**Background**

Small packing plants stack cartons by hand and move the job from line to line with the season. They need a palletizing cell that can be wheeled in: a six-axis collaborative robot arm with a gripper, on a cabinet cart between two pallets. A specialist maker sells it through dealers, who install and service it.

**Goals**

- Stack cases of 610 x 406 mm, 200 to 300 mm high and up to 20 kg, on both pallets, to 1,300 mm above the floor.
- Carry 30 kg at the tool flange, gripper included, to a reach of 1,756 mm, and 25 kg beyond.
- Swing between the pallets at 80°/s.
- Work beside people without a fence, to ISO 10218 and ISO/TS 15066.
- In a power cut, neither drop the arm nor tip the cart.
- Let a dealer's technician exchange any joint's drive with hand tools.

**Constraints**

- 300 cells a year, at a works cost of no more than 40,000 dollars each.
- The maker is a machine builder that machines and welds. It cuts no gears and winds no motors. Tooling for the whole product may cost 150,000 dollars.
- The cart is no more than 1,100 mm wide and 1,300 mm deep, mains plug aside. The cell weighs no more than 750 kg without pallets, rolls by hand and is not bolted to the floor.
- Supply: 230 V single phase, 1,000 W averaged over a cycle. Many sites have no compressed air.
- 0 to 45 °C, with carton dust and splashes on the arm (IP54).
- Pallets: 48 x 40 inch stringer type, 1,219 x 1,016 x 120 mm.
- Tool flange: ISO 9409-1-50-4-M6.

---

**What the pallets ask of the arm**

1. *Reach.* The left pallet starts 20 mm from the plinth. The middle of its farthest case then lies 1,527 mm to the side of J1 and 418 mm forward, which is 1,583 mm away. With the tool plumb, J5 stands 346 mm above the case (180 to the flange, 166 of gripper). That is 666 mm above the floor for the lowest case and 1,646 mm for the top of the stack.

2. *Shoulder height.* I put the arm on a deck 845 mm high, so J2 lies at 1,235 mm, near the middle of that range. With links of 950 and 750 mm and a wrist offset of 185 mm, the lowest case can be reached at √(1,700² − 568² + 185²) = 1,613 mm. With its foot on the floor the arm would reach only 1,138 mm at the top layer. A lift column would also work, but it adds an axis and cost that this height makes needless.

3. *Offset links.* The upper arm runs 315 mm beside J1, and the elbow steps back by the same amount. The forearm can then fold past the upper arm, which an in-line fork would block. Stretched out, the flange reaches √(1,880² + 185²) = 1,889 mm.

**What each joint must hold**

4. The gears lose about a quarter of the torque. Each motor still gives more than its reducer's rating: 10.8 x 159 x 0.75 = 1,288 N m at J1 and J2, 516 at J3, 180 at J4 and 94 at J5 and J6.
   - J2: 30 kg at 1,756 mm asks 517 N m. With the arm's own weight I estimate 1,150 of 1,200 rated. J1's output bearing carries the same moment as tilt and takes 2,400.
   - J1: stopping at 200°/s² takes about 600 N m, estimated.
   - J3: an estimated 345 N m with 30 kg on a plumb tool and 375 with 25 kg stretched out, of 382 rated.
   - J4: 30 x 9.81 x 0.185 = 54 N m at rest. A stopping swing adds 20 x 5.5 x 0.496 = 55. Rated 137.
   - J5: 20 x 3.1 x 0.496 = 31 N m in the swing. Rated 87.
   - J6: only the case's inertia, 0.9 kg m². Rated 87.

   At 80°/s the motors of J1 and J2 turn at 2,120 rpm.

**One joint, built in four sizes**

5. The maker cuts no gears, so hollow reducers with their own output bearings are bought, as are frameless motors, brakes and encoder rings. Complete joint modules would save work but pay a supplier's margin six times. We turn the housing, shaft, encoder mount, torque sensor and cable sleeve. Two sets of encoder boards and tracks serve all six joints.

6. *Feeling contact.* Motor current would be cheaper to read. But a quarter of 1,150 N m lost in the gear is some 180 N of doubt at 1.6 m, too much beside people. A spoked 42CrMo4 sensor therefore sits after each gear, read by two channels that the controller compares.

7. *Cables inside.* Outside hoses would catch on cases and people. Loose PTFE wires pass through each joint, tied on both sides. J5 is the worst: from the drawn pose it turns up to 248°, which over 185 mm of free wire is about 1,340° a metre. J3 and J6 have longer anchors to gain free length.

**Links that open at the corner**

8. Shoulder, upper arm, elbow, forearm, wrist and base are A356 sand castings. Die-casting tools for six large parts would use up the tooling money, and welded links would need more fixtures and labour. The link walls are 8 mm, and 6 in forearm and wrist. Each bend is cut off at a slant, which lets the core out and a hex key in to the hub screws of J1, J2, J3 and J5. A PC-ABS cover closes it on foam squeezed from 2 to 1.4 mm. J4's hub screws lie behind a hatch in the forearm, and J6's behind the tool flange. Every joint has a lip seal.

**Holding a leaking carton**

9. Without compressed air an ejector is out. Two 90 W diaphragm pumps ride on the gripper. Sixteen 50 mm cups hold 16 x 66 = 1,056 N at 0.6 bar; on plain cartons I expect 0.42 bar, so 740 N. Flow valves shut off open cups.

10. The cups draw the case against rubber-faced legs 54 mm to each side. Under 20 kg, 544 N is left on them: 29 N m against tipping and, at a friction of 0.5, 272 N against sliding. A stop at 1,583 mm asks 19 N m and 127 N of a case 300 mm high.

**Keeping a free cart on its feet**

11. The brakes hold the weight and slip at 12 x 159 = 1,908 N m. I estimate 1,950 N m at the cart. Outriggers have no room: the right pallet is 12 mm from the plinth. So weight must do it. The pads stand 409 mm from the middle, and (670 + 20) x 9.81 x 0.409 = 2,770 N m holds the cart down, 1.4 times as much. The floor plate is 20 mm thick for this; 5 mm would save 129 kg and leave 2,250, only 1.15 times.

12. The mains inlet, isolator and breaker sit in a shut box in the rear panel. Only a sheathed cord and two earth straps leave it.

**How the pieces are made**

- *Castings:* cored, treated to T6, then seats, pilots and rims are milled. The skin carries 5 mm of stock beyond the joint faces.
- *Drive parts:* turned, then drilled and milled. Each motor housing has both seats cut in one chucking.
- *Covers, guard and light rings:* injection moulded, with draft. The status lens is printed, which saves a tool.
- *Cart:* sawn tube and laser-cut plate, welded and powder coated. The arm's seat is faced after welding.
- *Panels:* laser cut, front and rear also bent, with slots that take up the frame's tolerance.
- *Gripper:* turned parts, and a bar sawn from an extrusion that already holds its air bores and legs.

**Order of assembly and service**

1. Weld and coat plinth and frame, fit the castors, bolt the frame down and set the arm mount.
2. Build each drive on its reducer at the bench and screw it into its casting.
3. Press the hub's dowel into the bare torque sensor, then bond the gauges, so no press force passes through a reducer's bearing.
4. Join the links from the base outward, drawing in a power and a signal harness after every second joint.
5. Test the earth bonds, set the zeros, close the covers and bolt the finished arm to the deck.
6. Fit the gripper, already tried on the bench, then controller, panels and switch box.

For service the cover comes off. Harnesses, joint board and output encoder ring come out, then the hub screws, and the link lifts away. The drive then leaves as one unit.

**Check against the brief**

- Cases on both pallets to 1,300 mm: reach met, but with only 30 mm to spare at the lowest far case, so the left pallet must stand within that of its place. Paths round a part-built stack are to be tested.
- 30 kg to 1,756 mm, 25 kg beyond: J2 holds an estimated 1,150 N m of 1,200, with 4% in hand. A plumb tool reaches 1,710 mm. At 1,756 mm it leans 15° outward, and J3 holds about 345 + 30 x 9.81 x 0.046 = 359 N m of 382. With 25 kg stretched out, J3 has 2% in hand. Margins so thin show nothing while the weights are estimates: both moments have to be worked out from the weighed pieces before release. All this is to be tested. With 30 kg and the tool level, J3 holds about 375 + 5 x 9.81 x 0.93 = 421 N m, 10% over its rated 382. Its motor gives 516 and its gear may average 586, so it can hold this too; but worked so all the time, the gear would last only (382 / 421)³ = 0.75 of its rated life. Its life in the buyer's real use must be worked out first; if that is too short, J3 needs a larger reducer. This too is to be tested.
- 80°/s: missed until scanners come with the cell. The drives reach it, at 2,120 rpm, but at 1,583 mm that is 2.2 m/s, so the arm must slow down beside people. The controller has a socket for a scanner, and without the scanners' signal it keeps to the slow speed. That speed, their range and their places have to be worked out, and they add to the works cost.
- ISO 10218 and ISO/TS 15066: missed until the scanners are there and a case stays held through a mains failure. The rest is to be tested.
- Power cut: 2,770 against an estimated 1,950 N m, and the brakes hold 1,908 / 1,150 = 1.66 times the load. The tipping moment with J1 and J2 braking at once, in the worst pose, is still to be worked out. To be tested.
- Drive exchange with hand tools: provided for, to be tried by a dealer.
- Cart size: met, 980 mm wide of 1,100 and 1,174 mm deep of 1,300, over handles and isolator knob.
- Mass: about 670 kg of the 750 allowed, added up from the pieces; to be weighed. Scanners and uninterruptible supply must fit into the other 80. Rolling it by hand on 50 mm wheels is to be tested.
- 1,000 W average: to be tested. The pumps take 180 W.
- 0 to 45 °C and IP54: to be tested.
- Pallets and tool flange: met. The cell is laid out for 1,219 x 1,016 x 120 mm, and the flange has four M6 on a 50 mm circle, a 31.5 mm pilot and a 6 mm pin hole.
- Works cost and tooling: not costed. Quotes for 300 cells a year have to be set against 40,000 dollars a cell and 150,000 for tools before release. Sand castings, catalogue reducers, one joint layout, laser-cut sheet and the printed lens serve them.

Weak spots, of which I accept only the second:

- There is no vacuum reservoir, so a leaking carton is not held through a mains failure. On its brake alone J1 also stops up to 1,908 / 600 = 3.2 times as hard, which asks 20 x 5.5 x 3.2 = 352 N against the 272 N of grip. An uninterruptible supply, still cut off by the isolator, must carry controller and pumps until the arm has slowed as usual and set its case down; its size has to be worked out.
- The grip figures need a case that covers all the cups.
- With the tool held level, J5 allows 25 kg less than 175 mm beyond the flange. The buyer must be asked whether that is enough; if not, J5 needs a larger drive.
- The encoder track diameters must be checked against the chips' data sheets before rings are ordered.

The model below has neither the uninterruptible supply nor the scanners yet, and both hold up its release.

design.py (build123d, millimetres) builds the pieces and their assembly, and ends with product, the parts list, where each made piece names the folder of its shop programs. Its other words: bodies: what moves as one, the first standing still; joins: how the copies of a body hold; joints: a tree, each at 0 in the pose drawn; couples: gears, screws, belts and cables; order: each copy with the way it comes from, and how far; show: about six seconds of the product at work; beside: lies by the product; yearly: how many are made in a year; spec: the ratings, loads, sizes and flows of such a product; drives: what moves each axis; tools: tool points with their payload; unit: two parts of one bought reducer or screw; harnesses: wires and cables with their ends, holds and runs, cut to length. Part 1 of 5:

FILE: design.py
"""Palletizing cell: a six-axis collaborative arm for 30 kg on a cabinet cart between two pallets."""
import math
from collections import defaultdict, namedtuple
from dataclasses import dataclass
from functools import cache

from build123d import *


# ---------------------------------------------------------------- Axes and pose
SHOULDER_HEIGHT = 370  # foot to J2
UPPER_ARM = 950  # J2 to J3
ARM_OFFSET = 315  # J1 to the middle of the upper arm, sideways
FOREARM = 750  # J3 to J5
WRIST_OFFSET = 185  # J4 to J6
FLANGE_REACH = 180  # J5 to the flange face
TURN, LEAN, DROOP, TWIST = -8, 13, 22, -12  # J1 from -x, upper arm from upright, forearm below level, J6
PAYLOAD = 30  # kg

# Seats of the reducers: J1 above the foot, the others from the corner of the link that holds them
SEAT = {1: 190, 2: 140, 3: 185, 4: 180, 5: 84, 6: 118}
SEAM = 1.5  # running gap between two links

# ---------------------------------------------------------------- Standard screws (ISO 4762, ISO 273)
Thread = namedtuple("Thread", "pitch core clear head key sink")
METRIC = {
    3: Thread(0.5, 2.5, 3.4, 5.5, 2.5, 6.5),
    4: Thread(0.7, 3.3, 4.5, 7, 3, 7.5),
    5: Thread(0.8, 4.2, 5.5, 8.5, 4, 9.5),
    6: Thread(1, 5, 6.6, 10, 5, 11),
    8: Thread(1.25, 6.8, 9, 13, 6, 14),
    12: Thread(1.75, 10.2, 13.5, 18, 10, 20),
    16: Thread(2, 14, 17.5, 24, 14, 26),
}

# ---------------------------------------------------------------- Joint drives, in four sizes
BOLTS = 12  # in each bolt circle of a joint
PIN_ANGLE = 15  # the dowel of a bolt circle lies between its first two screws
PIN_TIGHT, PIN_PLAY = 0.01, 0.1  # a hub's m6 dowel is pressed into the torque sensor, and slips into the reducer's output
SLIP = 0.06  # play of a pilot, off the shaft
SEAT_OVER = 0.02  # a bearing seat is m5
LEAD_IN = 0.5
INPUT_END = 10  # the reducer's input shaft stands so far out of its back
SPIGOT = 4.5  # centres the motor housing on the reducer
AIR_GAP = 0.6
SPRING_ROOM = 1.5  # fitted height of the wave spring
MOUNT_T = 12  # encoder mount
RELIEF, RELIEF_HALF = 2, 26  # in the mount: the board bears only at its two ends
RING_PITCH, RING_GAP = 0.5, 1.5  # fine thread of the encoder rings, and from their faces to the board
SHAFT_THREAD, SLEEVE_THREAD = 3.5, 3.5  # their lengths
UNDERCUT = (1.5, 0.4)  # width and depth, behind such a thread
SLEEVE_WALL, SLEEVE_FLANGE_T = 2.5, 3
PILOT_DEPTH = 3  # a torque sensor lies so deep in its link
SEAL_T = 6
# Receptacle of a motor: its plug, its width, height, and the width and depth of its hollow
Socket = namedtuple("Socket", "plug wide high hollow deep")
MICRO_FIT, MINI_FIT = Socket("Micro-Fit 2x2", 8.4, 10, 7.1, 6.5), Socket("Mini-Fit 2x2", 11.6, 13, 9.8, 9.5)  # 5 and 9 A a contact
MEGA_FIT = Socket("Mega-Fit 2x2", 14.8, 15, 13.2, 11.5)  # 20 A
GAUGE_SOCKET, FOIL_T = (4.4, 17, 4.4), 0.4
NOTCH_WIDE, NOTCH_CORNER = 16, 3.5
TRACK_PITCH, TRACK_WIDE = 3.6, 6  # from an encoder ring's master track to its nonius track, and the band that holds both


@dataclass
class Tracks:
    """The face of an encoder ring. Its chip's pole width and the number of pole pairs fix the diameter of the master track."""
    chip: str
    pole: float
    pairs: int
    nonius: int  # its nonius track, which has one pair less, lies outside (1) or inside (-1)

    def __post_init__(self):
        self.master = 2 * self.pairs * self.pole / math.pi
        self.middle = (self.master + self.nonius * TRACK_PITCH) / 2  # the radius on which the chip stands
        self.inner, self.outer = self.middle - TRACK_WIDE / 2, self.middle + TRACK_WIDE / 2


# Two sets serve the six joints: the board, the radius of the cable sleeve, the bore of the mount, and the two rings
Encoders = namedtuple("Encoders", "board sleeve_r bore output motor")
ARM_ENCODERS = Encoders("Joint board", 20.5, 73, Tracks("iC-MU", 1.28, 64, -1), Tracks("iC-MU150", 1.5, 64, 1))
WRIST_ENCODERS = Encoders("Wrist joint board", 13.5, 56, Tracks("iC-MU150", 1.5, 32, 1), Tracks("iC-MU", 1.28, 64, -1))


@dataclass(eq=False)
class Drive:
    """One size of joint drive. Its axis is z, toward the output; the reducer's flange seats on z = 0."""
    size: int  # of the reducer
    gear: str
    ratio: int
    torque: tuple  # rated and peak, and the tilting moment that its output bearing takes, N m
    flange: tuple  # diameter, thickness, bolt circle
    body: tuple  # diameter, depth behind the seat
    output: tuple  # diameter, height, bolt circle
    shaft: tuple  # bore, diameter, diameter of the input end
    m: int  # screws of the three bolt circles
    pin: int  # their dowels
    seal: int  # outer diameter of the lip seal
    stator: tuple  # diameter, stack, end winding, bore, bare rim
    rotor_bore: int
    bearing: tuple  # bore, diameter, width
    housing: tuple  # diameter, circle of the tie screws, their thread, their length
    brake: tuple  # diameter, thickness, bolt circle, length of its screws
    sensor: tuple  # diameter, thickness, bolt circle of the rim, inner and outer diameter of the spokes, their width
    web: tuple  # width and thickness of the measuring webs between the spokes
    ratings: tuple  # motor and brake, N m; through the gear, a brake holds 1.5 times weight and payload, and slips under the peak
    grams: tuple  # reducer housing, output, input; stator, rotor; brake
    socket: Socket = MICRO_FIT
    encoders: Encoders = WRIST_ENCODERS

    def __post_init__(self):
        self.back = -self.body[1]
        self.rotor_front = self.back - INPUT_END - 2
        self.stack_front = self.rotor_front - 2
        self.stack_back = self.stack_front - self.stator[1]
        self.wall_front = self.stack_back - self.stator[2] - 2.5
        self.bearing_back = self.wall_front - self.bearing[2]
        self.wall_back = self.bearing_back - SPRING_ROOM - 2
        self.brake_back = self.wall_back - self.brake[1]
        self.mount_back = self.brake_back - MOUNT_T
        self.sensor_top = self.output[1] + self.sensor[1]
        self.ring_t = 2 * self.m + 2  # the cast rings that the bolt circles go into
        self.web_top = (self.output[1] + 1 + self.sensor_top + self.web[1]) / 2
        self.sleeve_r = self.encoders.sleeve_r
        self.lead_r = self.stator[0] / 2 + 2.5  # the motor's leads leave the rear wall here
        self.notched = self.lead_r - 5 < self.brake[0] / 2  # they pass through a notch in the brake
        self.notch_r = min(self.brake[0] / 2 - 8, self.lead_r - 5)
        self.motor_mouth = self.mount_back if self.notched else self.wall_back - self.socket.high
        self.socket_d = max(self.shaft[2] + 8, self.rotor_bore + 4)  # the rotor shaft's end round the reducer's input
        self.pin_long = {6: 16, 5: 12, 4: 10, 3: 8}[self.pin]
        self.bolt_long = {8: 35, 6: 25, 5: 20, 4: 16}[self.m]
        self.seat_bolt_long = {8: 35, 6: 30, 5: 25, 4: 20}[self.m]  # they take the whole depth of the cast ring
        self.rim_bolt_long = {8: 30, 6: 20, 5: 20, 4: 16}[self.m]
        self.flats, self.flats_end = self.bearing[0] - 2.4, self.wall_back - 1  # across the flats that drive the brake disc, and their shoulder
        self.ring_face = self.mount_back + RING_GAP
        self.hub_back = self.brake_back - 0.5  # the motor's encoder ring clamps the brake's hub against that shoulder
        self.shaft_thread, self.shaft_end = self.bearing[0] - 3, self.hub_back + 0.3 - UNDERCUT[0] - SHAFT_THREAD
        self.sleeve_thread, self.sleeve_end = 2 * self.sleeve_r - 1, self.ring_face - 1
        self.sleeve_shoulder = self.sleeve_end + SLEEVE_THREAD + UNDERCUT[0]
        self.gauge_x = -self.sensor[3] / 2 - 1


D50 = Drive(50, "cycloidal", 159, (1200, 2000, 2400), (220, 18, 200), (182, 48), (156, 35, 112), (50, 60, 70), 8, 6, 232, (150, 30, 7.5, 116, 3), 98,
            (60, 78, 10), (176, 163, 5, 75), (140, 19, 128, 35), (202, 22, 180, 132, 160, 3), (8, 0.8), (10.8, 12),
            (10500, 3800, 700, 1900, 720, 1500), MEGA_FIT, ARM_ENCODERS)
D40 = Drive(40, "strain wave", 160, (382, 841, 849), (175, 14, 158), (140, 40), (118, 30, 88), (46, 55, 64), 6, 5, 187, (115, 25, 6.5, 87, 2.8), 72,
            (55, 72, 9), (138, 127, 5, 70), (108, 20, 96, 35), (160, 18, 142, 104, 126, 1.5), (5, 0.6), (4.3, 4.5),
            (4900, 1400, 480, 920, 370, 880), MINI_FIT, ARM_ENCODERS)
D32 = Drive(32, "strain wave", 100, (137, 333, 580), (147, 11, 132), (115, 32.5), (97, 25, 72), (36, 44, 54), 5, 4, 155, (85, 23, 5.5, 63, 2.2), 51,
            (45, 58, 7), (110, 98, 4, 60), (88, 16, 76, 30), (131, 15, 116, 86, 102, 2), (3.5, 0.5), (2.4, 3.2), (2800, 840, 310, 460, 190, 490))
D25 = Drive(25, "strain wave", 100, (87, 204, 258), (115, 9, 102), (90, 27.5), (76, 21, 57), (29, 35, 42), 4, 3, 121, (70, 18, 5, 51, 2), 40,
            (35, 47, 7), (89, 80, 4, 55), (88, 14, 77, 30), (102, 12, 91, 68, 80, 1), (3, 0.5), (1.25, 1.6), (1430, 420, 170, 270, 110, 410))
DRIVE = {1: D50, 2: D50, 3: D40, 4: D32, 5: D25, 6: D25}
BRAKE_M = 4
BRAKE_SINK = RELIEF + BRAKE_M + 0.5
SET_SCREW_M, SET_SCREW_BACK = 4, 7  # behind the reducer
LEAD_HOLE = 10

# Joint board: a segment whose straight edge lies at the cable sleeve
BOARD_T = 1.6
BOARD_DEPTH, BOARD_HALF_WIDTH, BOARD_RADIUS = 30, 37, 44
BOARD_HOLE = (6, 32)  # from the straight edge, and to each side
BOARD_CLEAR = 0.5  # from the sleeve's radius to the straight edge

# Cable anchors: a foot and a tab that the harness is tied to
ANCHOR_T, ANCHOR_TAB, WAIST = 1.5, 10, 4  # the waist for the tie lies so far from the tip
TAB_CAP_T, TAB_CAP_LONG = 0.6, 7.5  # soft cap between the tab and the wires
FORK_SIDE = {1: -1, 2: 1, 3: 1, 4: -1, 5: 1, 6: -1}  # the side in y on which the power harness branches
ANCHOR_REACH = 7  # the tab stands so far inside the sleeve's radius
SLEEVE_HOLE = (3.5, 9)  # screws of sleeve and front anchor: beyond the sleeve's radius, and to each side
REAR_ANCHOR_HOLE = (BOARD_CLEAR + BOARD_HOLE[0], BOARD_HOLE[1])
# Holes and height of each; the long one gives J3 and J6 the free length for their wide travel
ANCHORS = {"Front cable anchor": (SLEEVE_HOLE, 18), "Flange cable anchor": (SLEEVE_HOLE, 11),
           "Rear cable anchor": (REAR_ANCHOR_HOLE, 18), "Long cable anchor": (REAR_ANCHOR_HOLE, 38)}
FRONT_ANCHOR = {j: "Flange cable anchor" if j == 6 else "Front cable anchor" for j in DRIVE}
REAR_ANCHOR = {j: "Long cable anchor" if j in (3, 6) else "Rear cable anchor" for j in DRIVE}

# ---------------------------------------------------------------- Links
# A link lies in its XY plane with a corner at the origin. Its skin runs through oval sections, and each row steers
# one: a point on the inner outline, a point on the outer outline, and the half width along Z.
STOCK = 5  # the skin runs so far past a machined face
SHOULDER_SKIRT = SHOULDER_HEIGHT - SEAT[1] - SEAM
LOWER_SKIRT = ARM_OFFSET - SEAT[2] - SEAM
UPPER_SKIRT = ARM_OFFSET - SEAT[3] - SEAM
FOREARM_SKIRT = FOREARM - SEAT[4] - SEAM
WRIST_SKIRT = WRIST_OFFSET - SEAT[5] - SEAM
R50, R40, R32, R25 = 122, 100, 82, 65  # of the skin at a joint of each size

SHOULDER_ROWS = (
    (SHOULDER_SKIRT + STOCK, R50, SHOULDER_SKIRT + STOCK, -R50, R50),
    (156, R50, 110, -R50, R50),
    (138, R50, 25, -R50, R50),
    (126, R50, -70, -R50, R50),
    (R50, 126, -R50, -70, R50),
    (R50, 132, -R50, 15, R50),
    (R50, 138, -R50, 85, R50),
    (R50, SEAT[2] + STOCK, -R50, SEAT[2] + STOCK, R50),
)
UPPER_ARM_ROWS = (
    (R50, LOWER_SKIRT + STOCK, -R50, LOWER_SKIRT + STOCK, R50),
    (R50, 156, -R50, 130, R50),
    (R50, 134, -R50, 80, R50),
    (R50, 112, -R50, 20, R50),
    (130, 94, -116, -56, 121),
    (152, 86, -50, -100, 117),
    (190, 84, 50, -100, 108),
    (250, 82, 170, -95, 96),
    (340, 78, 300, -86, 85),
    (450, 75, 440, -79, 77),
    (560, 74, 570, -77, 74),
    (660, 74, 690, -79, 76),
    (740, 74, 800, -84, 81),
    (795, 74, 905, -88, 89),
    (828, 75, 995, -88, 96),
    (845, 81, UPPER_ARM + 96, -50, 99),
    (UPPER_ARM - R40, 93, UPPER_ARM + R40, 10, R40),
    (UPPER_ARM - R40, 106, UPPER_ARM + R40, 55, R40),
    (UPPER_ARM - R40, 119, UPPER_ARM + R40, 95, R40),
    (UPPER_ARM - R40, UPPER_SKIRT + STOCK, UPPER_ARM + R40, UPPER_SKIRT + STOCK, R40),
)
ELBOW_ROWS = (
    (SEAT[4] + STOCK, R32, SEAT[4] + STOCK, -R32, R32),
    (158, R32, 140, -R32, R32),
    (136, R32, 90, -R32, R32),
    (118, 84, 25, -90, 89),
    (105, 87, -52, -94, 96),
    (R40, 98, -R40, -50, R40),
    (R40, 118, -R40, 25, R40),
    (R40, 150, -R40, 105, R40),
    (R40, SEAT[3] + STOCK, -R40, SEAT[3] + STOCK, R40),
)
FOREARM_ROWS = (
    (FOREARM_SKIRT + STOCK, R32, FOREARM_SKIRT + STOCK, -R32, R32),
    (545, R32, 545, -R32, R32),
    (510, R32, 510, -R32, R32),
    (455, 73, 455, -73, 73),
    (380, 68, 380, -68, 68),
    (290, 67, 290, -67, 67),
    (200, 67, 200, -68, 67),
    (135, 67, 125, -69, 68),
    (100, 67, 65, -70, 69),
    (81, 66, 12, -70, 69),
    (70, 66, -38, -70, 68),
    (R25, 69, -67, -38, 67),
    (R25, 74, -R25, 8, R25),
    (R25, 79, -R25, 40, R25),
    (R25, 83, -R25, 65, R25),
    (R25, SEAT[5] + STOCK, -R25, SEAT[5] + STOCK, R25),
)
WRIST_ROWS = (
    (SEAT[6] + STOCK, R25, SEAT[6] + STOCK, -R25, R25),
    (98, R25, 70, -R25, R25),
    (81, R25, 15, -R25, R25),
    (69, R25, -36, -R25, R25),
    (R25, 69, -R25, -36, R25),
    (R25, 79, -R25, 15, R25),
    (R25, 91, -R25, 60, R25),
    (R25, WRIST_SKIRT + STOCK, -R25, WRIST_SKIRT + STOCK, R25),
)

# A corner is cut off along a slanted line, and a cover completes it: the line's ends, the width of the rim, the screws
Opening = namedtuple("Opening", "start end rim m")
RIM_T, CORE_FILLET = 8, 2.5
COVER_WALL, GATE_LAND = 3, (3, 2.8, 2.8)
COVER_SCREW_SPREAD = 0.68  # of the opening's half length
GASKET_T, GASKET_FITTED = 2, 1.4  # closed-cell EPDM foam, drawn free, and squeezed 30% against a stop
GASKET_WIDE = 5  # where a gasket lies in a step
COLLAR_WALL = 1.2  # under each screw, a cover stands on the casting
LENS_LONG, LENS_WIDE = 90, 14  # status lamp in the shoulder's cover
LAMP_BOARD, LAMP_Z, LAMP_POST_X, LAMP_POST, LAMP_PIN = (76, 14), 86, 32, 7, 3  # its board, and the lens's posts that carry it
BAND_LONG, BAND_T = 50, 3  # guard ring at J4
# Flush hatch in the forearm's far side, for the hub screws, the cable tie and the gauge plug of J4
HATCH, HATCH_X, HATCH_FLOOR, HATCH_RIM, HATCH_M, HATCH_SCREW = (130, 80), 436, 53, 11, 3, (46, 25)
HATCH_GAP = 0.75  # round its cover
# Each casting has an earth screw of its own, on a tongue that is left bare: in a link, at this angle round its first opening
EARTH_M, EARTH_TONGUE = 4, 12
EARTH_ANGLE = {"Shoulder": 90, "Upper arm": 90, "Elbow": 270, "Forearm": 120, "Wrist": 90}  # the forearm's lies behind the end of its drive
LUG_TURN = {"Wrist": 90}  # in the wrist the lug lies along the rim, clear of the drive
# Cast bridges along the outer wall of the long links, to which the harnesses are tied: x, and y of the top
BRIDGES = {"Upper arm": ((110, -70), (280, -62), (420, -54), (560, -51), (700, -54), (840, -59)),
           "Forearm": ((470, -49), (320, -42), (220, -42), (120, -44))}
BRIDGE_LONG, BRIDGE_T, BRIDGE_EYE, BRIDGE_BAR = 20, 8, 10, 5


def port(origin, axis):
    """Where a drive sits in a link: the middle of its seat, and the way to its output."""
    return Plane(origin, x_dir=(0, 0, 1), z_dir=axis)


# seats: ports whose reducer the link holds; skirts: ports by whose output it is carried
Link = namedtuple("Link", "rows wall seats skirts openings")
LINKS = {
    "Shoulder": Link(SHOULDER_ROWS, 8, {2: port((0, SEAT[2], 0), (0, 1, 0))}, {1: port((SHOULDER_SKIRT + SEAM, 0, 0), (-1, 0, 0))},
                     [Opening((88, -R50), (-R50, 88), 15, 4)]),
    "Upper arm": Link(UPPER_ARM_ROWS, 8, {}, {2: port((0, LOWER_SKIRT + SEAM, 0), (0, -1, 0)), 3: port((UPPER_ARM, UPPER_SKIRT + SEAM, 0), (0, -1, 0))},
                      [Opening((86, -98), (-R50, 80), 15, 4), Opening((UPPER_ARM + R40, 50), (UPPER_ARM - 72, -87), 15, 4)]),
    "Elbow": Link(ELBOW_ROWS, 8, {3: port((0, SEAT[3], 0), (0, 1, 0)), 4: port((SEAT[4], 0, 0), (1, 0, 0))}, {},
                  [Opening((72, -84), (-R40, 76), 14, 4)]),
    "Forearm": Link(FOREARM_ROWS, 6, {5: port((0, SEAT[5], 0), (0, 1, 0))}, {4: port((FOREARM_SKIRT + SEAM, 0, 0), (-1, 0, 0))},
                    [Opening((56, -70), (-R25, 54), 11, 3)]),
    "Wrist": Link(WRIST_ROWS, 6, {6: port((SEAT[6], 0, 0), (1, 0, 0))}, {5: port((0, WRIST_SKIRT + SEAM, 0), (0, -1, 0))},
                  [Opening((50, -R25), (-R25, 47), 11, 3)]),
}

# Base
FOOT, FOOT_T, FOOT_CORNER, FOOT_SEAT = 300, 22, 25, 20  # square, thickness, corner radius, height of the spot faces
FOOT_BOLTS = 250  # square of the four M16
FOOT_DOWELS = [(-138, 0), (138, 0)]
STEP, NECK_R = 138, 109  # the light ring stands on this step, round this neck
BASE_RING_T, BASE_ROOM_R = 28, 112
RIB_T, RIB_HIGH, RIB_REACH, RIB_ANGLE = 10, 78, 160, 17  # to each side of a bolt
PANEL_Y, PANEL_Z = 134, 74  # face and middle of the connector boss
PANEL, PANEL_T, PANEL_WINDOW, PANEL_SCREWS = (122, 96), 4, (94, 72), (54, 40)
PANEL_WINDOW_DEEP, PANEL_WINDOW_CORNER = 36, 11
POWER_SOCKET_AT, SIGNAL_SOCKET_AT, POWER_SCREWS = (0, -13), (0, 24), (41.5, 16)  # size 10B bulkhead housing
BASE_EARTH_AT = (-32, 24)  # on the connector plate, masked when coated
SOLE_EARTH = (95, 135, 15)  # the base's own earth screw, in the mouth of its sole: radius, angle, height
LID_D, LID_T, LID_RECESS, LID_SCREWS, LID_MOUTH = 236, 1.5, 6, 226, 206
LIGHT_WALL = 3
LIGHT_SEAM, LIGHT_SEAM_DRAFT = 0.2, 0.6  # ring and board are in halves, which come off sideways
LIGHT_BOARD_GAP, LIGHT_SOCKET_ANGLE = 1, 3  # between the halves; from each end to its socket
LIGHT_BOARD = (219, 236)  # bore and diameter
LIGHT_HOLE = (14, 152)  # for its wires through the neck: diameter, height

# Tool flange, ISO 9409-1-50-4-M6
FLANGE_FACE = FLANGE_REACH - SEAT[6]
ISO_CIRCLE, ISO_PILOT, ISO_RECESS, ISO_BOSS, ISO_PIN = 50, 31.5, 6.5, 63, 6
FLANGE_R, FLANGE_STEP = 56, FLANGE_FACE - 6
FLANGE_ROOM, FLANGE_ROOM_R, FLANGE_SINK = 52.5, 39.5, 6
# A port in the side of a round piece: the radius of its spot face, its height, its thread and pitch, its depth
SidePort = namedtuple("SidePort", "r z d pitch deep")
PORT_ANGLE, PORT_FACE = 105, 18  # between two screws of the rim
TOOL_PORT = SidePort(FLANGE_R - 1, 44, 12, 1, 17)  # for the tool socket

# ---------------------------------------------------------------- Vacuum gripper; its z points away from the flange
GRIPPER_D, GRIPPER_WALL, GRIPPER_LONG = 96, 8, 42  # straight round its splices and valve
# The adapter stays on the flange. The gripper goes over its spigot as one wired unit, and is held by four screws in the side, which fit one way only.
ADAPTER_T, ADAPTER_LONG, ADAPTER_SINK = 4, 16, 8
SIDE_SCREW_ANGLES, SIDE_SCREW_Z, SIDE_SCREW_HEAD, SIDE_SCREW_SUNK = (20, 90, 180, 270), 11.5, 11.2, 0.4  # M5, ISO 10642
LEAD_PORT = SidePort(GRIPPER_D / 2 - 1, 28, 12, 1.5, GRIPPER_WALL)  # for the gland of its lead
STEM_D, STEM_LID_T, STEM_LONG, STEM_BORE = 34, 8, 72, 8
STEM_SCREWS = [(-11.5, 0), (11.5, 0)]
VALVE_SCREWS = [(-2, -16), (-2, 16)]
VENT_AT, PUMP_LEAD_AT, PUMP_LEAD_HOLE = (0, -31), (0, 31), 9  # in the lid
PORT_SEAL = (12.4, 1.2)  # recess for an O-ring 9 x 1.5
BAR, BAR_CHANNEL = (436, 72, 30), (32, 14)  # its length, and the channel between the rows of cups
BAR_BORE, BAR_BORE_Y, BAR_BORE_Z = 9, 22, 8  # two air bores, joined under each port
BAR_WINDOW, BAR_WINDOWS_X = (70, 24), (-168, -56, 56, 168)  # they lighten the channel's floor
CUPS, CUP_PITCH, CUP_ROWS = 8, 56, 52  # in each of two rows
# The flat cup as it is sold
VACUUM_CUP_D = 50  # lip diameter, free
VACUUM_CUP_H = 16  # height of the rubber
VACUUM_CUP_NECK = 7  # height of the neck
VACUUM_CUP_WALL = 3  # wall thickness at the neck
VACUUM_CUP_POST = 11  # diameter of the spigot that holds the cup
VACUUM_CUP_BARB = 0.85  # how far the barb that keeps the cup on stands out of the spigot
VACUUM_CUP_CAVITY = 4.4  # depth of the hollow
VACUUM_CUP_N = 8  # stop pads in the hollow
VACUUM_CUP_DT = 13.16  # thread diameter, major
VACUUM_CUP_PITCH = 1.337  # thread pitch
VACUUM_CUP_LT = 9.5  # thread length
VACUUM_CUP_HEX = 17  # width across flats
VACUUM_CUP_HEX_H = 6  # height of the hexagon
VACUUM_CUP_BORE = 6  # suction bore
CUP_HIGH, CUP_STROKE, FLOW_VALVE_LONG = VACUUM_CUP_HEX_H + VACUUM_CUP_H, 1.5, 7  # of its stroke of 2.2 to the stop pads it uses so much
LEG_Y, LEG_T, LEG_FOOT, LEG_STRIP = 54, 3, 6, (4, 1.5)  # the cups draw the case against a rubber-faced leg at each side of the bar
PUMP_SIZE, PUMP_X = (156, 40, 54), 2 * CUP_PITCH  # its crankcase; one before the stem and one behind it
PUMP_HEAD, PUMP_MOTOR = (50, 16), (48, 56)  # diameter and length
# Each pump's six diaphragms of 46 sweep 130 l/min with a stroke of 4.3 at 3000 rpm, and deliver 90. At 0.6 bar the sixteen cups hold 1050 N.
G_QUARTER = (13.16, 1.337, 11.8)  # G1/4: major diameter, pitch, core

# ---------------------------------------------------------------- Cart
CART_WIDE, DECK_TOP, DECK_T = 940, 845, 20
CART_DEEP = 1100
PLINTH_WIDE, PLINTH_TOP = 980, 160
FLOOR_T, PAD_T = 20, 10  # the floor takes the frame's bolts, and its weight keeps the cart down in a braked stop
PLINTH_DEEP = CART_DEEP + 20
PLINTH_TUBE = (100, 50, 4)
APRON_T, APRON_LOW, APRON_MIDDLE, APRON_SLOPE = 5, 50, 540, 30
APRON_SEAM_X, APRON_SEAM = 105, 4  # between its two plates
CASTOR_HIGH, CASTOR_PLATE, CASTOR_HOLES = 80, 90, 70
CASTOR_AT = (390, PLINTH_DEEP / 2 - PLINTH_TUBE[0] / 2)
FRAME_TUBE = (80, 80, 5)
SKIN_T, SIDE_T, SKIN_RETURN = 2, 1.5, 24  # surround and rear panel, side panels, the returns round the posts
RETURN_GAP = 2.5  # between a return and its post: the welded frame holds 3 on its width, and both are coated
POST_AT = (CART_WIDE / 2 - SKIN_T - RETURN_GAP - FRAME_TUBE[0] / 2, CART_DEEP / 2 - SKIN_T - FRAME_TUBE[0] / 2)
SHOE, SHOE_T, SHOE_HOLES = 120, 10, [(-62, 20), (-62, -62), (20, -62)]  # under each post, from its middle
FRAME_TOP = DECK_TOP - DECK_T
POST_LONG = FRAME_TOP - PLINTH_TOP - SHOE_T
FRONT_RAIL_Z, MIDDLE_RAIL_Y = 735, 195
SKIN_LOW, SKIN_HIGH = PLINTH_TOP + 2, FRAME_TOP - 1
SKIN_SCREWS_Z, SKIN_SLOT = (220, 493, 766), (10, 6.5)
BAY_HALF, BAY_TOP, BAY_STEP_TOP, BAY_STEP_X = 347, 662, 688, -85
BAY_FOOT_HALF, BAY_FOOT_TOP = 320, 255
STRIP, STRIP_Z = (690, 46), 800  # control strip
BUTTONS_X = (-108, -36, 36, 108)
BUTTON_HOLE = 22.5  # IEC 60947-5-1
HANDLE_X, HANDLE_HOLES = 260, 112
HANDLE_BLOCK, BLOCK_SCREWS = (172, 46, 10), 148  # welded under the deck; it takes a handle's pull
STRIP_SCREWS_X = [side * HANDLE_X + end * BLOCK_SCREWS / 2 for side in (-1, 1) for end in (-1, 1)]
MOUNT, MOUNT_PLATE_T = 310, 20
DECK_SEAT, DECK_SKIM = MOUNT + 4, 0.5  # faced after welding; it and both faces of the mount stay bare under the foot's bolts
SERVICE_HOLE = 240  # in mount and deck: the base's lid comes off, and the plugs and board of J1 are reached, from the bay
DECK_HOLE, DECK_HOLE_AT = 100, (0, 400)  # for the arm's cables
FLOOR_HOLE, FLOOR_HOLE_AT = 30, (0, 120)  # for the pallet sensors' cables
CONTROLLER, CONTROLLER_AT = (410, 280, 370), (-50, -330)
CONTROLLER_SCREW = (220, 90)
STAND_AT, STAND_WIDE, STAND_TILT = (200, -330), 220, 33
STAND_FOOT, STAND_LEG, STAND_SLOPE, STAND_LIP = 30, 97, 178, 22  # flats between the bends
STAND_SCREWS = [(-16, -80), (-16, 80)]
TABLET = (290, 190, 32)
COIL_AT, COIL_R, COIL_TURNS = (265, -150), 90, 7  # of its cable
KNOB_AT = (-400, 590)  # y and z on the right panel
BOX_AT, PANEL_EARTH_AT = (260, 605), (248, 330)  # switch box and earth stud: x and z on the rear panel
BOX, BOX_WALL, BOX_FLANGE, BOX_BOSS = (200, 250, 100), 3, 15, 10
BOX_SCREWS, BOX_LID_SCREWS = (108, 90), (91, 116)
ISOLATOR_AT, INLET_AT = (50, 40), (50, -75)  # on its lid
RAIL_AT, RAIL_SCREWS, BREAKER_X, TERMINALS_X = (-25, 15), 90, -17, 20  # on its floor
GLANDS, GLAND_THREAD = {12: (15, 20), 16: (19, 23)}, 7  # by thread: across flats and height
CORD_D, STRAP_D, LEAD_D = 7.1, 4.2, 7  # the cables that glands grip
DECK_EARTH_AT = (90, 270)  # masked when coated
EARTH_NUT_T, LUG_T = 5.2, 0.8  # an earth wire's ring lug lies between two nuts, or under a screw
HANGER, HANGER_Y, HANGER_TOP = (232, 30, 10), -330, 776  # the slotted bar that the spare cable hangs on
HANGER_FIRST, HANGER_PITCH, HANGER_BRIDGES = 43, 23, 8  # its bridges for ties
SENSOR_Y, SENSOR_SCREWS, SENSOR_SLANT = -215, 24, 45  # the pallet sensors look aslant, and so meet a stringer's side however a pallet lies
TIE_MOUNT_HIGH, TIE_MOUNT_REACH = 5, 11  # its bridge, and how far that lies from the screw
# Screws of the tie mounts, and the way their cable runs
TIES_AT = {"left sensor": (-230, -40, PLINTH_TOP - FLOOR_T, 40), "right sensor": (260, -150, PLINTH_TOP - FLOOR_T, 125),
           "cord rear": (302, 280, PLINTH_TOP, -90), "cord front": (302, 40, PLINTH_TOP, -90), "tablet": (240, 110, DECK_TOP, 100)}
PALLET = (1219, 1016, 120)  # 48 x 40 inch
PALLETS_AT = ((-1120, -215, 0), (1010, -125, 90))


# ================================================================ Features that many pieces share
UP = (Align.CENTER, Align.CENTER, Align.MIN)
DOWN = (Align.CENTER, Align.CENTER, Align.MAX)

# A pattern of holes that go down from height z of a plane. kind: "tap", "drill", "ream" or "sink" (flat bottom)
Holes = namedtuple("Holes", "kind d spots z depth blind", defaults=(False,))


def polar(radius, angle):
    return radius * math.cos(math.radians(angle)), radius * math.sin(math.radians(angle))


def bolt_circle(diameter, count=BOLTS, start=0):
    return [polar(diameter / 2, start + 360 * k / count) for k in range(count)]


def corners(x, y):
    return [(x, y), (-x, y), (-x, -y), (x, -y)]


def drilled_depth(holes):
    """How far the drill's full diameter goes in a blind hole: past the thread, or past the reamed part."""
    return holes.depth + {"tap": 3 * METRIC[holes.d].pitch if holes.d in METRIC else 0, "ream": 1}.get(holes.kind, 0)


def drill(patterns, plane=Plane.XY):
    """Cuts hole patterns into the part that is being built."""
    for holes in patterns:
        r = holes.d / 2
        outline = [(0, 0), (r, 0), (r, -holes.depth), (0, -holes.depth)]
        if holes.blind and holes.kind != "sink":
            core = METRIC[holes.d].core / 2 if holes.kind == "tap" else r
            deep = drilled_depth(holes)
            outline[3:] = [*([(core, -holes.depth), (core, -deep)] if core < r else []), (0, -deep - 0.6 * core)]
        tool = Solid.revolve(Face(Wire.make_polygon([(x, 0, z) for x, z in outline])), 360, Axis.Z)
        add([plane * Pos(x, y, holes.z) * tool for x, y in holes.spots], mode=Mode.SUBTRACT)


def chamfered(profile):
    """The corners of an outline; a third number on a point is its chamfer."""
    points = []
    for before, (x, y, *size), after in zip(profile[-1:] + profile[:-1], profile, profile[1:] + profile[:1]):
        if not size:
            points.append((x, y))
        for near in (before, after) if size else ():
            share = size[0] / math.hypot(near[0] - x, near[1] - y)
            points.append((x + (near[0] - x) * share, y + (near[1] - y) * share))
    return points


def half_section(profile):
    """The sketch of a turned shape, from its (radius, z) outline."""
    return Face(Wire.make_polygon([(r, 0, z) for r, z in chamfered(list(profile))]))


def ring_profile(bore, diameter, low, high, edge=0):
    size = (edge,) if edge else ()
    return [(bore / 2, low, *size), (diameter / 2, low, *size), (diameter / 2, high, *size), (bore / 2, high, *size)]


def make_ring(bore, diameter, low, high, edge=0):
    with BuildPart() as ring:
        revolve(half_section(ring_profile(bore, diameter, low, high, edge)), Axis.Z)
    return ring.part


# Seen from behind a drive: z points away from the output
REAR = Plane((0, 0, 0), x_dir=(1, 0, 0), z_dir=(0, 0, -1))


# ================================================================ The skin of the links
def blend(shares, rows):
    return [sum(share * row[i] for share, row in zip(shares, rows)) / sum(shares) for i in range(5)]


def moved_in(rows, wall):
    """The rows of the surface that lies a wall inside."""
    moved = []
    for k, row in enumerate(rows):
        points = []
        for i, j in ((0, 2), (2, 0)):
            here, across = Vector(row[i:i + 2]), Vector(row[j:j + 2]) - Vector(row[i:i + 2])
            ways = [(Vector(rows[n][i:i + 2]) - here).normalized() for n in (k - 1, k + 1) if 0 <= n < len(rows)]
            normals = [Vector(-way.Y, way.X) * math.copysign(1, way.cross(across).Z) for way in ways]
            point = here + (normals[0] + normals[-1]) * (wall / (1 + normals[0].dot(normals[-1])))
            points += [point.X, point.Y]
        moved.append((*points, row[4] - wall))
    return moved


def spans(rows):
    """The smooth curve (a cubic B-spline) that the rows steer: four Bezier rows for each stretch between two."""
    steer = [blend((2, -1), rows), *rows, blend((2, -1), rows[::-1])]
    return [[blend(shares, steer[k:]) for shares in ((1, 4, 1), (0, 2, 1), (0, 1, 2), (0, 1, 4, 1))] for k in range(len(rows) - 1)]


def stations(rows, per_span):
    """Sections along a link: inner point, outer point and half width."""
    steps = [k / per_span for k in range(per_span)]
    sections = [blend(((1 - t) ** 3, 3 * t * (1 - t) ** 2, 3 * t * t * (1 - t), t ** 3), span) for span in spans(rows) for t in steps]
    return [(Vector(row[:2]), Vector(row[2:4]), row[4]) for row in sections]


@cache
def skin(link, wall=0):
    """The outer body of a link with its covers, or the room that lies a wall inside it: a loft of true ellipses."""
    rows = moved_in(LINKS[link].rows, wall)
    faces = [Face.make_bezier_surface([[(xi, yi, 0), (xi, yi, 2 * side * half), (xo, yo, 2 * side * half), (xo, yo, 0)] for xi, yi, xo, yo, half in span],
                                      [[1, 1 / 3, 1 / 3, 1]] * 4) for span in spans(rows) for side in (1, -1)]
    for xi, yi, xo, yo, half in (rows[0], rows[-1]):
        faces.append(Face(Wire([Edge.make_bezier((xi, yi, 0), (xi, yi, 2 * side * half), (xo, yo, 2 * side * half), (xo, yo, 0),
                                                 weights=[1, 1 / 3, 1 / 3, 1]) for side in (1, -1)])))
    return Solid(Shell(faces))


def cover_plane(link, k=0):
    """The machined face of an opening: x along it, z outward."""
    start, end = (Vector(p) for p in LINKS[link].openings[k][:2])
    along = (end - start).normalized()
    return Plane((start + end) / 2, x_dir=along, z_dir=(-along.Y, along.X, 0))


@cache
def rim_outline(link, k=0, inset=0, height=0, count=32):
    """Points round the oval in which the plane of an opening, raised by height, cuts the skin; moved in by inset."""
    plane, side = cover_plane(link, k).offset(height), []
    for inner, outer, half in stations(LINKS[link].rows, 60):
        a, b = ((p - plane.origin).dot(plane.z_dir) for p in (inner, outer))
        share = a / (a - b) if a < b else 9
        side.append(((inner + (outer - inner) * share - plane.origin).dot(plane.x_dir), 4 * half * half * share * (1 - share)))
    cut = [i for i, (_, square) in enumerate(side) if square > 0]
    side = sorted(side[cut[0] - 1:cut[-1] + 2])
    low, high = (p[0] - p[1] * (q[0] - p[0]) / (q[1] - p[1]) for p, q in (side[:2], side[-2:]))
    oval = []
    for c, s in bolt_circle(2, count):
        x = (low + high) / 2 + c * (high - low) / 2
        p, q = next((p, q) for p, q in zip(side, side[1:]) if q[0] >= x)
        oval.append(Vector(x, math.copysign(math.sqrt(max(p[1] + (q[1] - p[1]) * (x - p[0]) / (q[0] - p[0]), 0)), s)))
    ways = [(after - before).normalized() for before, after in zip(oval[-1:] + oval[:-1], oval[1:] + oval[:1])]
    return [(p.X - inset * way.Y, p.Y + inset * way.X) for p, way in zip(oval, ways)]


def oval(points):
    return Face(Wire([Edge.make_spline([Vector(p) for p in points], periodic=True)]))


def cover_screws(link, k=0):
    """Four places on the rim, in whole millimetres."""
    opening = LINKS[link].openings[k]
    line = [p for p in rim_outline(link, k, opening.rim - 1, count=180) if p[1] > 0]
    reach = math.dist(opening.start, opening.end) / 2 * COVER_SCREW_SPREAD
    spots = [min(line, key=lambda p: abs(p[0] - x)) for x in (reach, -reach)]
    return [(round(x), side * round(y)) for x, y in spots for side in (1, -1)]


def with_lugs(hole, m, spots):
    return hole.cut(*[Pos(spot) * Face(Wire.make_circle(1.5 * m)) for spot in spots]).face()


def window(link, k=0):
    """The hole in the rim of an opening, with a lug at each screw."""
    opening = LINKS[link].openings[k]
    return with_lugs(oval(rim_outline(link, k, opening.rim)), opening.m, cover_screws(link, k))


def earth_spots(link):
    """The root and the screw of a link's earth tongue."""
    rim = LINKS[link].openings[0].rim
    return [tuple(round(v) for v in rim_outline(link, 0, inset, count=72)[EARTH_ANGLE[link] // 5]) for inset in (rim - 5, rim + 5)]


def cored_window(link, k=0):
    if k:
        return window(link, k)
    with BuildSketch(mode=Mode.PRIVATE) as tongue:
        SlotCenterPoint(*earth_spots(link), EARTH_TONGUE)
    return window(link).cut(tongue.face()).face()


def tie_bridge(x, top):
    """It lies in the core's parting, and its foot runs out in the wall."""
    with BuildPart(mode=Mode.PRIVATE) as bridge:
        with BuildSketch() as outline:
            with Locations((x, top)):
                Trapezoid(3 * BRIDGE_LONG, 35, 60, align=(Align.CENTER, Align.MAX))
            fillet(outline.vertices().group_by(Axis.Y)[-1], 6)
            with Locations((x, top - BRIDGE_BAR - BRIDGE_EYE / 2)):
                Circle(BRIDGE_EYE / 2, mode=Mode.SUBTRACT)
        extrude(amount=BRIDGE_T / 2, both=True)
        fillet(bridge.faces().filter_by(Plane.XY).edges(), 2)
    return bridge.part


HATCH_PLANE = Plane((HATCH_X, HATCH_FLOOR, 0), x_dir=(1, 0, 0), z_dir=(0, 1, 0))
HATCH_SCREWS = corners(*HATCH_SCREW)
HATCH_HOLES = [Holes("tap", HATCH_M, HATCH_SCREWS, 0, RIM_T + 0.5)]


def hatch_outline(inset=0):
    with BuildSketch(mode=Mode.PRIVATE) as outline:
        SlotOverall(*(size - 2 * inset for size in HATCH))
    return outline.face()


def hatch_block(inset, low, draft=0):
    """The hatch's outline, from a height over its floor to beyond the skin."""
    outline, rise = Pos(0, 0, low) * hatch_outline(inset), Vector(0, 0, R32 - HATCH_FLOOR + 2 - low)
    return Solid.extrude_taper(outline, rise, draft) if draft else Solid.extrude(outline, rise)


def hatch_window():
    return with_lugs(hatch_outline(HATCH_RIM), HATCH_M, HATCH_SCREWS)


def beyond(plane, height=0):
    """A block over all of a corner that lies more than height above the plane of its opening."""
    return plane * Pos(-220, -220, height) * Solid.make_box(440, 440, 200)


# ================================================================ Links, covers and gaskets
def seat_holes(s, blind=False):
    return [Holes("tap", s.m, bolt_circle(s.flange[2]), 0, s.ring_t + 1, blind),
            Holes("ream", s.pin, [polar(s.flange[2] / 2, PIN_ANGLE)], 0, s.pin_long / 2, True)]


def skirt_holes(s):
    """Seen from the reducer."""
    return [Holes("tap", s.m, bolt_circle(s.sensor[2]), -s.sensor_top, s.ring_t + 1),
            Holes("ream", s.pin, [polar(s.sensor[2] / 2, -PIN_ANGLE)], -s.sensor_top, s.pin_long / 2, True)]


def rim_holes(link, k=0):
    earth = [] if k else [Holes("tap", EARTH_M, earth_spots(link)[1:], 0, RIM_T + 0.5)]
    return [Holes("tap", LINKS[link].openings[k].m, cover_screws(link, k), 0, RIM_T + 0.5), *earth]


def seat_cut(s):
    """What is machined away at a seat: its face, and the pilot for the reducer's body."""
    r, far = s.body[0] / 2, s.seal / 2 + 15
    return [(0, 2 * STOCK), (far, 2 * STOCK), (far, 0), (r, 0, LEAD_IN), (r, -s.ring_t - 1), (0, -s.ring_t - 1)]


def skirt_cut(s):
    """The hollow of a skirt: the seal's bore, room for the reducer, the sensor's pilot and the way through."""
    far, room, seal_floor, floor, deep = s.seal / 2 + 15, s.flange[0] / 2 + 1.5, SEAM + SEAL_T + 0.5, s.sensor_top - PILOT_DEPTH, s.sensor_top + s.ring_t + 1
    return [(0, -2 * STOCK), (far, -2 * STOCK), (far, SEAM), (s.seal / 2, SEAM, LEAD_IN), (s.seal / 2, seal_floor), (room, seal_floor), (room, floor),
            (s.sensor[0] / 2, floor, LEAD_IN), (s.sensor[0] / 2, s.sensor_top), (s.sensor[4] / 2, s.sensor_top), (s.sensor[4] / 2, deep), (0, deep)]


@cache
def link_room(link):
    """The cored room of a link, between its rims and its bolt rings."""
    spec = LINKS[link]
    with BuildPart() as room:
        add(skin(link, spec.wall))
        for k in range(len(spec.openings)):
            add(beyond(cover_plane(link, k), -RIM_T), mode=Mode.SUBTRACT)
        for ports, way in ((spec.seats, 1), (spec.skirts, -1)):
            for joint, plane in ports.items():
                s = DRIVE[joint]
                z, r = -s.ring_t if way > 0 else s.sensor_top + s.ring_t, s.seal / 2 + 40
                revolve(plane * half_section([(0, z), (r, z), (r, z + way * 100), (0, z + way * 100)]), Axis(plane.origin, plane.z_dir), mode=Mode.SUBTRACT)
        ends = room.faces().filter_by(GeomType.PLANE)
        if link == "Wrist":  # the ring of its skirt runs out into the bend
            ends = ends.filter_by(Axis.Y, reverse=True)
        fillet(ends.edges(), CORE_FILLET)
        if link == "Forearm":  # pad for the hatch
            add(HATCH_PLANE * hatch_block(-spec.wall, -RIM_T), mode=Mode.SUBTRACT)
        for spot in BRIDGES.get(link, ()):
            add(tie_bridge(*spot), mode=Mode.SUBTRACT)
            fillet(room.edges(Select.NEW), CORE_FILLET)
    return room.part


def make_link(link):
    spec, room = LINKS[link], link_room(link)
    with BuildPart() as casting:
        add(skin(link))
        add(room, mode=Mode.SUBTRACT)
        for k in range(len(spec.openings)):
            plane = cover_plane(link, k)
            add(beyond(plane), mode=Mode.SUBTRACT)
            extrude(plane * cored_window(link, k), RIM_T + 1, dir=-plane.z_dir, mode=Mode.SUBTRACT)
            drill(rim_holes(link, k), plane)
        for joint, plane in spec.seats.items():
            revolve(plane * half_section(seat_cut(DRIVE[joint])), Axis(plane.origin, plane.z_dir), mode=Mode.SUBTRACT)
            drill(seat_holes(DRIVE[joint]), plane)
        for joint, plane in spec.skirts.items():
            revolve(plane * half_section(skirt_cut(DRIVE[joint])), Axis(plane.origin, plane.z_dir), mode=Mode.SUBTRACT)
            drill(skirt_holes(DRIVE[joint]), -plane)
        if link == "Forearm":
            add(HATCH_PLANE * hatch_block(0, 0), mode=Mode.SUBTRACT)
            extrude(HATCH_PLANE * hatch_window(), RIM_T + 1, dir=-HATCH_PLANE.z_dir, mode=Mode.SUBTRACT)
            drill(HATCH_HOLES, HATCH_PLANE)
        if 4 in spec.seats:  # neck for the guard ring
            plane = spec.seats[4]
            revolve(plane * half_section(ring_profile(2 * (R32 - BAND_T), 2 * R32 + 20, -BAND_LONG, 1)), Axis(plane.origin, plane.z_dir), mode=Mode.SUBTRACT)
    return casting.part


def make_shoulder():
    return make_link("Shoulder")


def make_upper_arm():
    return make_link("Upper arm")


def make_elbow():
    return make_link("Elbow")


def make_forearm():
    return make_link("Forearm")


def make_wrist():
    return make_link("Wrist")


def cover_bosses(m, spots):
    """The boss round each screw well; it narrows toward the rim by its draft."""
    r = METRIC[m].sink / 2 + 1.7
    return [Pos(*spot, GASKET_FITTED) * Solid.make_cone(r, r + 1.5, 80) for spot in spots]


def cover_collars(m, spots):
    """They pass through the gasket and set its squeeze."""
    return [Pos(spot) * Solid.make_cylinder(METRIC[m].clear / 2 + COLLAR_WALL, GASKET_FITTED) for spot in spots]


def lens_slot(grow=0):
    ends = [Plane.XY.offset(z) * Wire.make_rect(LENS_LONG + wider, LENS_WIDE + wider) for z, wider in ((40, grow - 6), (120, grow + 3))]
    return Solid.make_loft([end.fillet_2d(5 + wider / 2, end.vertices()) for end, wider in zip(ends, (grow - 6, grow + 3))], ruled=True)


def cover_wells(m, spots):
    """The screw wells with their holes."""
    r, hole, floor = METRIC[m].sink / 2, METRIC[m].clear / 2, GASKET_FITTED + COVER_WALL
    well = Solid.revolve(half_section([(0, 0), (hole, 0), (hole, floor), (r, floor), (r + 2, floor + 110), (0, floor + 110)]), 360, Axis.Z)
    return [Pos(spot) * well for spot in spots]


@cache
def dome(link, k=0, wall=0, low=GASKET_FITTED):
    """The skin over an opening, in the coordinates of that opening."""
    return cover_plane(link, k).to_local_coords((skin(link, wall) & beyond(cover_plane(link, k), low)).solid())


# A moulded cover: its body, its hollow, its screws, and what else is cut through it
Cover = namedtuple("Cover", "body hollow m spots slots", defaults=((),))

def corner_cover(link, k=0):
    return Cover(dome(link, k), dome(link, k, COVER_WALL, 0), LINKS[link].openings[k].m, cover_screws(link, k), [lens_slot()] if link == "Shoulder" else [])


def hatch_cover():
    body, hollow = ((HATCH_PLANE.to_local_coords(skin("Forearm", wall)) & hatch_block(wall + HATCH_GAP, low, 1)).solid() for wall, low in ((0, GASKET_FITTED), (COVER_WALL, 0)))
    return Cover(body, hollow, HATCH_M, HATCH_SCREWS)


def gate_spot(body):
    """Just outside the middle of one side of a cover's rim."""
    rim = body.faces().filter_by(Plane.XY).sort_by(Axis.Z)[0].outer_wire()
    return max((rim @ (k / 240) for k in range(240)), key=lambda p: p.Y - abs(p.X) / 1000) + Vector(0, 0.1)


def moulded(body, hollow, m, spots, slots):
    with BuildPart() as cover:
        add(body)
        with Locations(gate_spot(body)):  # a flat land, on which the gate is cut off clear of the gasket
            Box(*GATE_LAND, align=(Align.CENTER, Align.MAX, Align.MIN))
        add(hollow.cut(*cover_bosses(m, spots)), mode=Mode.SUBTRACT)
        add(cover_collars(m, spots))
        add([*cover_wells(m, spots), *slots], mode=Mode.SUBTRACT)
    return cover.part


def make_cover(link, k=0):
    return moulded(*corner_cover(link, k))


def make_hatch_cover():
    return moulded(*hatch_cover())


def make_status_lens():
    with BuildPart() as lens:
        add(lens_slot(-0.3))
        add(dome("Shoulder", 0, COVER_WALL + 1), mode=Mode.SUBTRACT)
        with Locations((LAMP_POST_X, 0, LAMP_Z), (-LAMP_POST_X, 0, LAMP_Z)):
            Cylinder(LAMP_PIN / 2 - 0.1, BOARD_T, align=UP)
            with Locations((0, 0, BOARD_T)):
                Cylinder(LAMP_POST / 2, 30, align=UP)
        add(dome("Shoulder", 0, -0.6), mode=Mode.INTERSECT)
    return lens.part


def make_status_board():
    with BuildPart() as board:
        with BuildSketch():
            RectangleRounded(*LAMP_BOARD, 2)
            with GridLocations(2 * LAMP_POST_X, 0, 2, 1):
                Circle(LAMP_PIN / 2, mode=Mode.SUBTRACT)
        extrude(amount=BOARD_T)
    return board.part


def cover_gasket(outline, hole, m, spots):
    with BuildPart() as gasket:
        extrude(outline, GASKET_T, dir=(0, 0, 1))
        extrude(hole, GASKET_T, dir=(0, 0, 1), mode=Mode.SUBTRACT)
        with Locations(*spots):
            Hole(METRIC[m].clear / 2 + COLLAR_WALL)
    return gasket.part


def make_gasket(link, k=0):
    return cover_gasket(oval(rim_outline(link, k, 0.3, GASKET_FITTED)), window(link, k), LINKS[link].openings[k].m, cover_screws(link, k))


def make_hatch_gasket():
    return cover_gasket(hatch_outline(0.3), hatch_window(), HATCH_M, HATCH_SCREWS)


GUARD_RING = [(R32 - BAND_T + 0.6, -BAND_LONG), (R32 + 0.8, -BAND_LONG), (R32 + 0.3, 0, 0.5), (R32 - BAND_T + 0.1, 0)]


def make_guard_ring():
    """Soft ring at the gap between elbow and forearm."""
    with BuildPart() as ring:
        revolve(half_section(GUARD_RING), Axis.Z)
    return ring.part


# ================================================================ Base
PANEL_PLANE = Plane((0, PANEL_Y, PANEL_Z), x_dir=(-1, 0, 0), z_dir=(0, 1, 0))
BASE_SEAT = Plane.XY.offset(SEAT[1])
BASE_ROOM = [(0, 0), (LID_MOUTH / 2, 0), (LID_MOUTH / 2, 20), (BASE_ROOM_R + 3, 24, 3), (BASE_ROOM_R, STEP - 22), (NECK_R - 8, STEP - 8),
             (NECK_R - 8, SEAT[1] - BASE_RING_T, 4), (0, SEAT[1] - BASE_RING_T)]
FOOT_HOLES = [Holes("sink", 34, corners(FOOT_BOLTS / 2, FOOT_BOLTS / 2), FOOT_T, FOOT_T - FOOT_SEAT, True)]
SOLE_HOLES = [Holes("drill", METRIC[16].clear, corners(FOOT_BOLTS / 2, FOOT_BOLTS / 2), 0, FOOT_T),
              Holes("ream", 10.02, FOOT_DOWELS[:1], 0, 12, True), Holes("ream", 10.2, FOOT_DOWELS[1:], 0, 12, True),  # one locates, the other only clocks
              Holes("tap", 4, bolt_circle(LID_SCREWS, 6), -LID_RECESS, 8, True)]
EARTH_HOLES = [Holes("sink", EARTH_TONGUE + 2, [polar(SOLE_EARTH[0], -SOLE_EARTH[1])], 2 - SOLE_EARTH[2], 2, True),
               Holes("tap", EARTH_M, [polar(SOLE_EARTH[0], -SOLE_EARTH[1])], -SOLE_EARTH[2], RIM_T + 0.5)]
PANEL_HOLES = [Holes("tap", 4, corners(*PANEL_SCREWS), 0, 8, True),
               Holes("sink", LIGHT_HOLE[0], [(0, LIGHT_HOLE[1] - PANEL_Z)], NECK_R - PANEL_Y, 12, True)]


def base_body(stock=0):
    """The outside of the base as cast, with 1.5 to 2 degrees of draft from its sole."""
    with BuildPart() as body:
        with BuildSketch():
            RectangleRounded(FOOT, FOOT, FOOT_CORNER)
        extrude(amount=FOOT_T, taper=2)
        if stock:
            extrude(body.faces().sort_by(Axis.Z)[0], stock, taper=-2)
        neck = NECK_R + stock
        revolve(half_section([(0, FOOT_T), (R50 + 3, FOOT_T), (R50, STEP + stock), (neck + stock / 2, STEP + stock), (neck, SEAT[1] + stock), (0, SEAT[1] + stock)]), Axis.Z)
        fillet(body.edges().filter_by(GeomType.CIRCLE).filter_by(lambda e: abs(e.radius - R50 - 3) < 0.01), 5)
        for diagonal in range(45, 360, 90):  # a rib to each side of each bolt
            for side in (-RIB_ANGLE, RIB_ANGLE):
                for z, reach, thick in ((FOOT_T, RIB_REACH, RIB_T + 2), (FOOT_T + RIB_HIGH, R50 - 2, RIB_T - 2)):
                    with BuildSketch(Plane.XY.offset(z).rotated((0, 0, diagonal + side))):
                        with Locations((reach - 40, 0)):
                            SlotOverall(80, thick)
                loft()
        with BuildSketch(Plane.XY.offset(FOOT_T)):  # connector boss
            with Locations((0, PANEL_Y - 22)):
                RectangleRounded(PANEL[0] + 14, 56, 4)
        extrude(amount=PANEL_Z + PANEL[1] / 2 + 3 - FOOT_T, taper=1.5)
    return body.part


def base_tongue():
    radius, angle, high = SOLE_EARTH
    with BuildPart() as tongue:
        with BuildSketch(Plane.XY.offset(high - 2)):
            SlotCenterPoint(polar(LID_MOUTH / 2 + 2, angle), polar(radius, angle), EARTH_TONGUE)
        extrude(amount=RIM_T + 2)
    return tongue.part


def make_base():
    body, tongue = base_body(), base_tongue()
    with BuildPart() as base:
        add(body)
        revolve(half_section(BASE_ROOM), Axis.Z, mode=Mode.SUBTRACT)
        add(tongue)
        r = D50.body[0] / 2
        revolve(BASE_SEAT * half_section([(0, 0), (r + LEAD_IN, 0), (r, -LEAD_IN), (r, -BASE_RING_T), (0, -BASE_RING_T)]), Axis.Z, mode=Mode.SUBTRACT)
        Cylinder(LID_D / 2 + 1, LID_RECESS, align=UP, mode=Mode.SUBTRACT)
        Cylinder(LID_MOUTH / 2 + GASKET_WIDE, LID_RECESS + GASKET_FITTED, align=UP, mode=Mode.SUBTRACT)
        with BuildSketch(PANEL_PLANE):  # the boss is faced down to just over the foot
            with Locations((0, 4)):
                Rectangle(PANEL[0] + 40, PANEL[1] + 10)
        extrude(amount=20, mode=Mode.SUBTRACT)
        for wider, deep in ((0, PANEL_WINDOW_DEEP), (GASKET_WIDE, GASKET_FITTED)):  # window, and the step for its gasket
            with BuildSketch(PANEL_PLANE):
                RectangleRounded(*(size + 2 * wider for size in PANEL_WINDOW), PANEL_WINDOW_CORNER + wider)
            extrude(amount=-deep, mode=Mode.SUBTRACT)
        drill(seat_holes(D50, blind=True), BASE_SEAT)
        drill(FOOT_HOLES)
        drill(SOLE_HOLES + EARTH_HOLES, REAR)
        drill(PANEL_HOLES, PANEL_PLANE)
    return base.part


LIGHT_RING = [(R50 - LIGHT_WALL + 0.5, 0), (R50 + 0.5, 0), (R50 - 0.5, SEAT[1] - STEP, 1.5), (NECK_R + 0.1, SEAT[1] - STEP),
              (NECK_R + 0.2, SEAT[1] - STEP - LIGHT_WALL), (R50 - LIGHT_WALL - 0.5, SEAT[1] - STEP - LIGHT_WALL, 0.6)]
LIGHT_SEAM_PLANE = Plane((0, LIGHT_SEAM / 2, 0), z_dir=(0, *polar(1, -LIGHT_SEAM_DRAFT)))


def make_light_ring():
    """One of two halves."""
    with BuildPart() as ring:
        revolve(half_section(LIGHT_RING), Axis.Z, 180)
        split(bisect_by=LIGHT_SEAM_PLANE)
    return ring.part


def make_light_board():
    """One of two halves."""
    with BuildPart() as board:
        with BuildSketch():
            Circle(LIGHT_BOARD[1] / 2)
            Circle(LIGHT_BOARD[0] / 2, mode=Mode.SUBTRACT)
            split(bisect_by=Plane((0, LIGHT_BOARD_GAP / 2, 0), z_dir=(0, 1, 0)))
        extrude(amount=BOARD_T)
    return board.part


def make_base_lid():
    with BuildPart() as lid:
        with BuildSketch():
            Circle(LID_D / 2)
            with PolarLocations(LID_SCREWS / 2, 6):
                Circle(METRIC[4].clear / 2, mode=Mode.SUBTRACT)
        extrude(amount=LID_T)
    return lid.part


def make_base_gasket():
    return make_ring(LID_MOUTH, LID_MOUTH + 2 * GASKET_WIDE - 0.4, 0, GASKET_T)


PLATE_TAPS = [Holes("tap", 4, [(x + POWER_SOCKET_AT[0], y + POWER_SOCKET_AT[1]) for x, y in corners(*POWER_SCREWS)], PANEL_T, PANEL_T),
              Holes("tap", 4, [BASE_EARTH_AT], PANEL_T, PANEL_T)]


def make_connector_plate():
    with BuildPart() as plate:
        with BuildSketch():
            RectangleRounded(*PANEL, 6)
            with Locations(POWER_SOCKET_AT):
                RectangleRounded(66, 35, 3, mode=Mode.SUBTRACT)
            with Locations(SIGNAL_SOCKET_AT):
                Circle(8.2, mode=Mode.SUBTRACT)  # M12 socket with an M16 x 1.5 neck
            with Locations(*corners(*PANEL_SCREWS)):
                Circle(METRIC[4].clear / 2, mode=Mode.SUBTRACT)
        extrude(amount=PANEL_T)
        drill(PLATE_TAPS)
    return plate.part


def make_connector_gasket():
    with BuildPart() as gasket:
        with BuildSketch():
            for wider, mode in ((GASKET_WIDE - 0.2, Mode.ADD), (0, Mode.SUBTRACT)):
                RectangleRounded(*(size + 2 * wider for size in PANEL_WINDOW), PANEL_WINDOW_CORNER + wider, mode=mode)
        extrude(amount=GASKET_T)
    return gasket.part


# ================================================================ Made pieces of a drive
def tie_spots(s):
    return bolt_circle(s.housing[1], 4, 45)


def brake_spots(s):
    return corners(*polar(s.brake[2] / 2, 25))


def board_spots(s):
    """Two for the board, and two opposite for the rear cable anchor."""
    return corners(s.sleeve_r + BOARD_CLEAR + BOARD_HOLE[0], BOARD_HOLE[1])


def sleeve_spots(s):
    """Two under the front cable anchor, and one opposite."""
    x, y = s.sleeve_r + SLEEVE_HOLE[0], SLEEVE_HOLE[1]
    return [(x, y), (x, -y), (-s.sleeve_r - 5.5, 0)]


def motor_housing_profile(s):
    bore, seat, spring_floor = s.stator[0] / 2, s.bearing[1] / 2, s.bearing_back - SPRING_ROOM
    return [(bore, s.back, 1), (s.housing[0] / 2, s.back, LEAD_IN), (s.housing[0] / 2, s.wall_back, LEAD_IN), (seat - 2.5, s.wall_back, LEAD_IN),
            (seat - 2.5, spring_floor), (seat, spring_floor), (seat, s.wall_front, LEAD_IN), (bore - 1, s.wall_front), (bore - 1, s.stack_back), (bore, s.stack_back)]
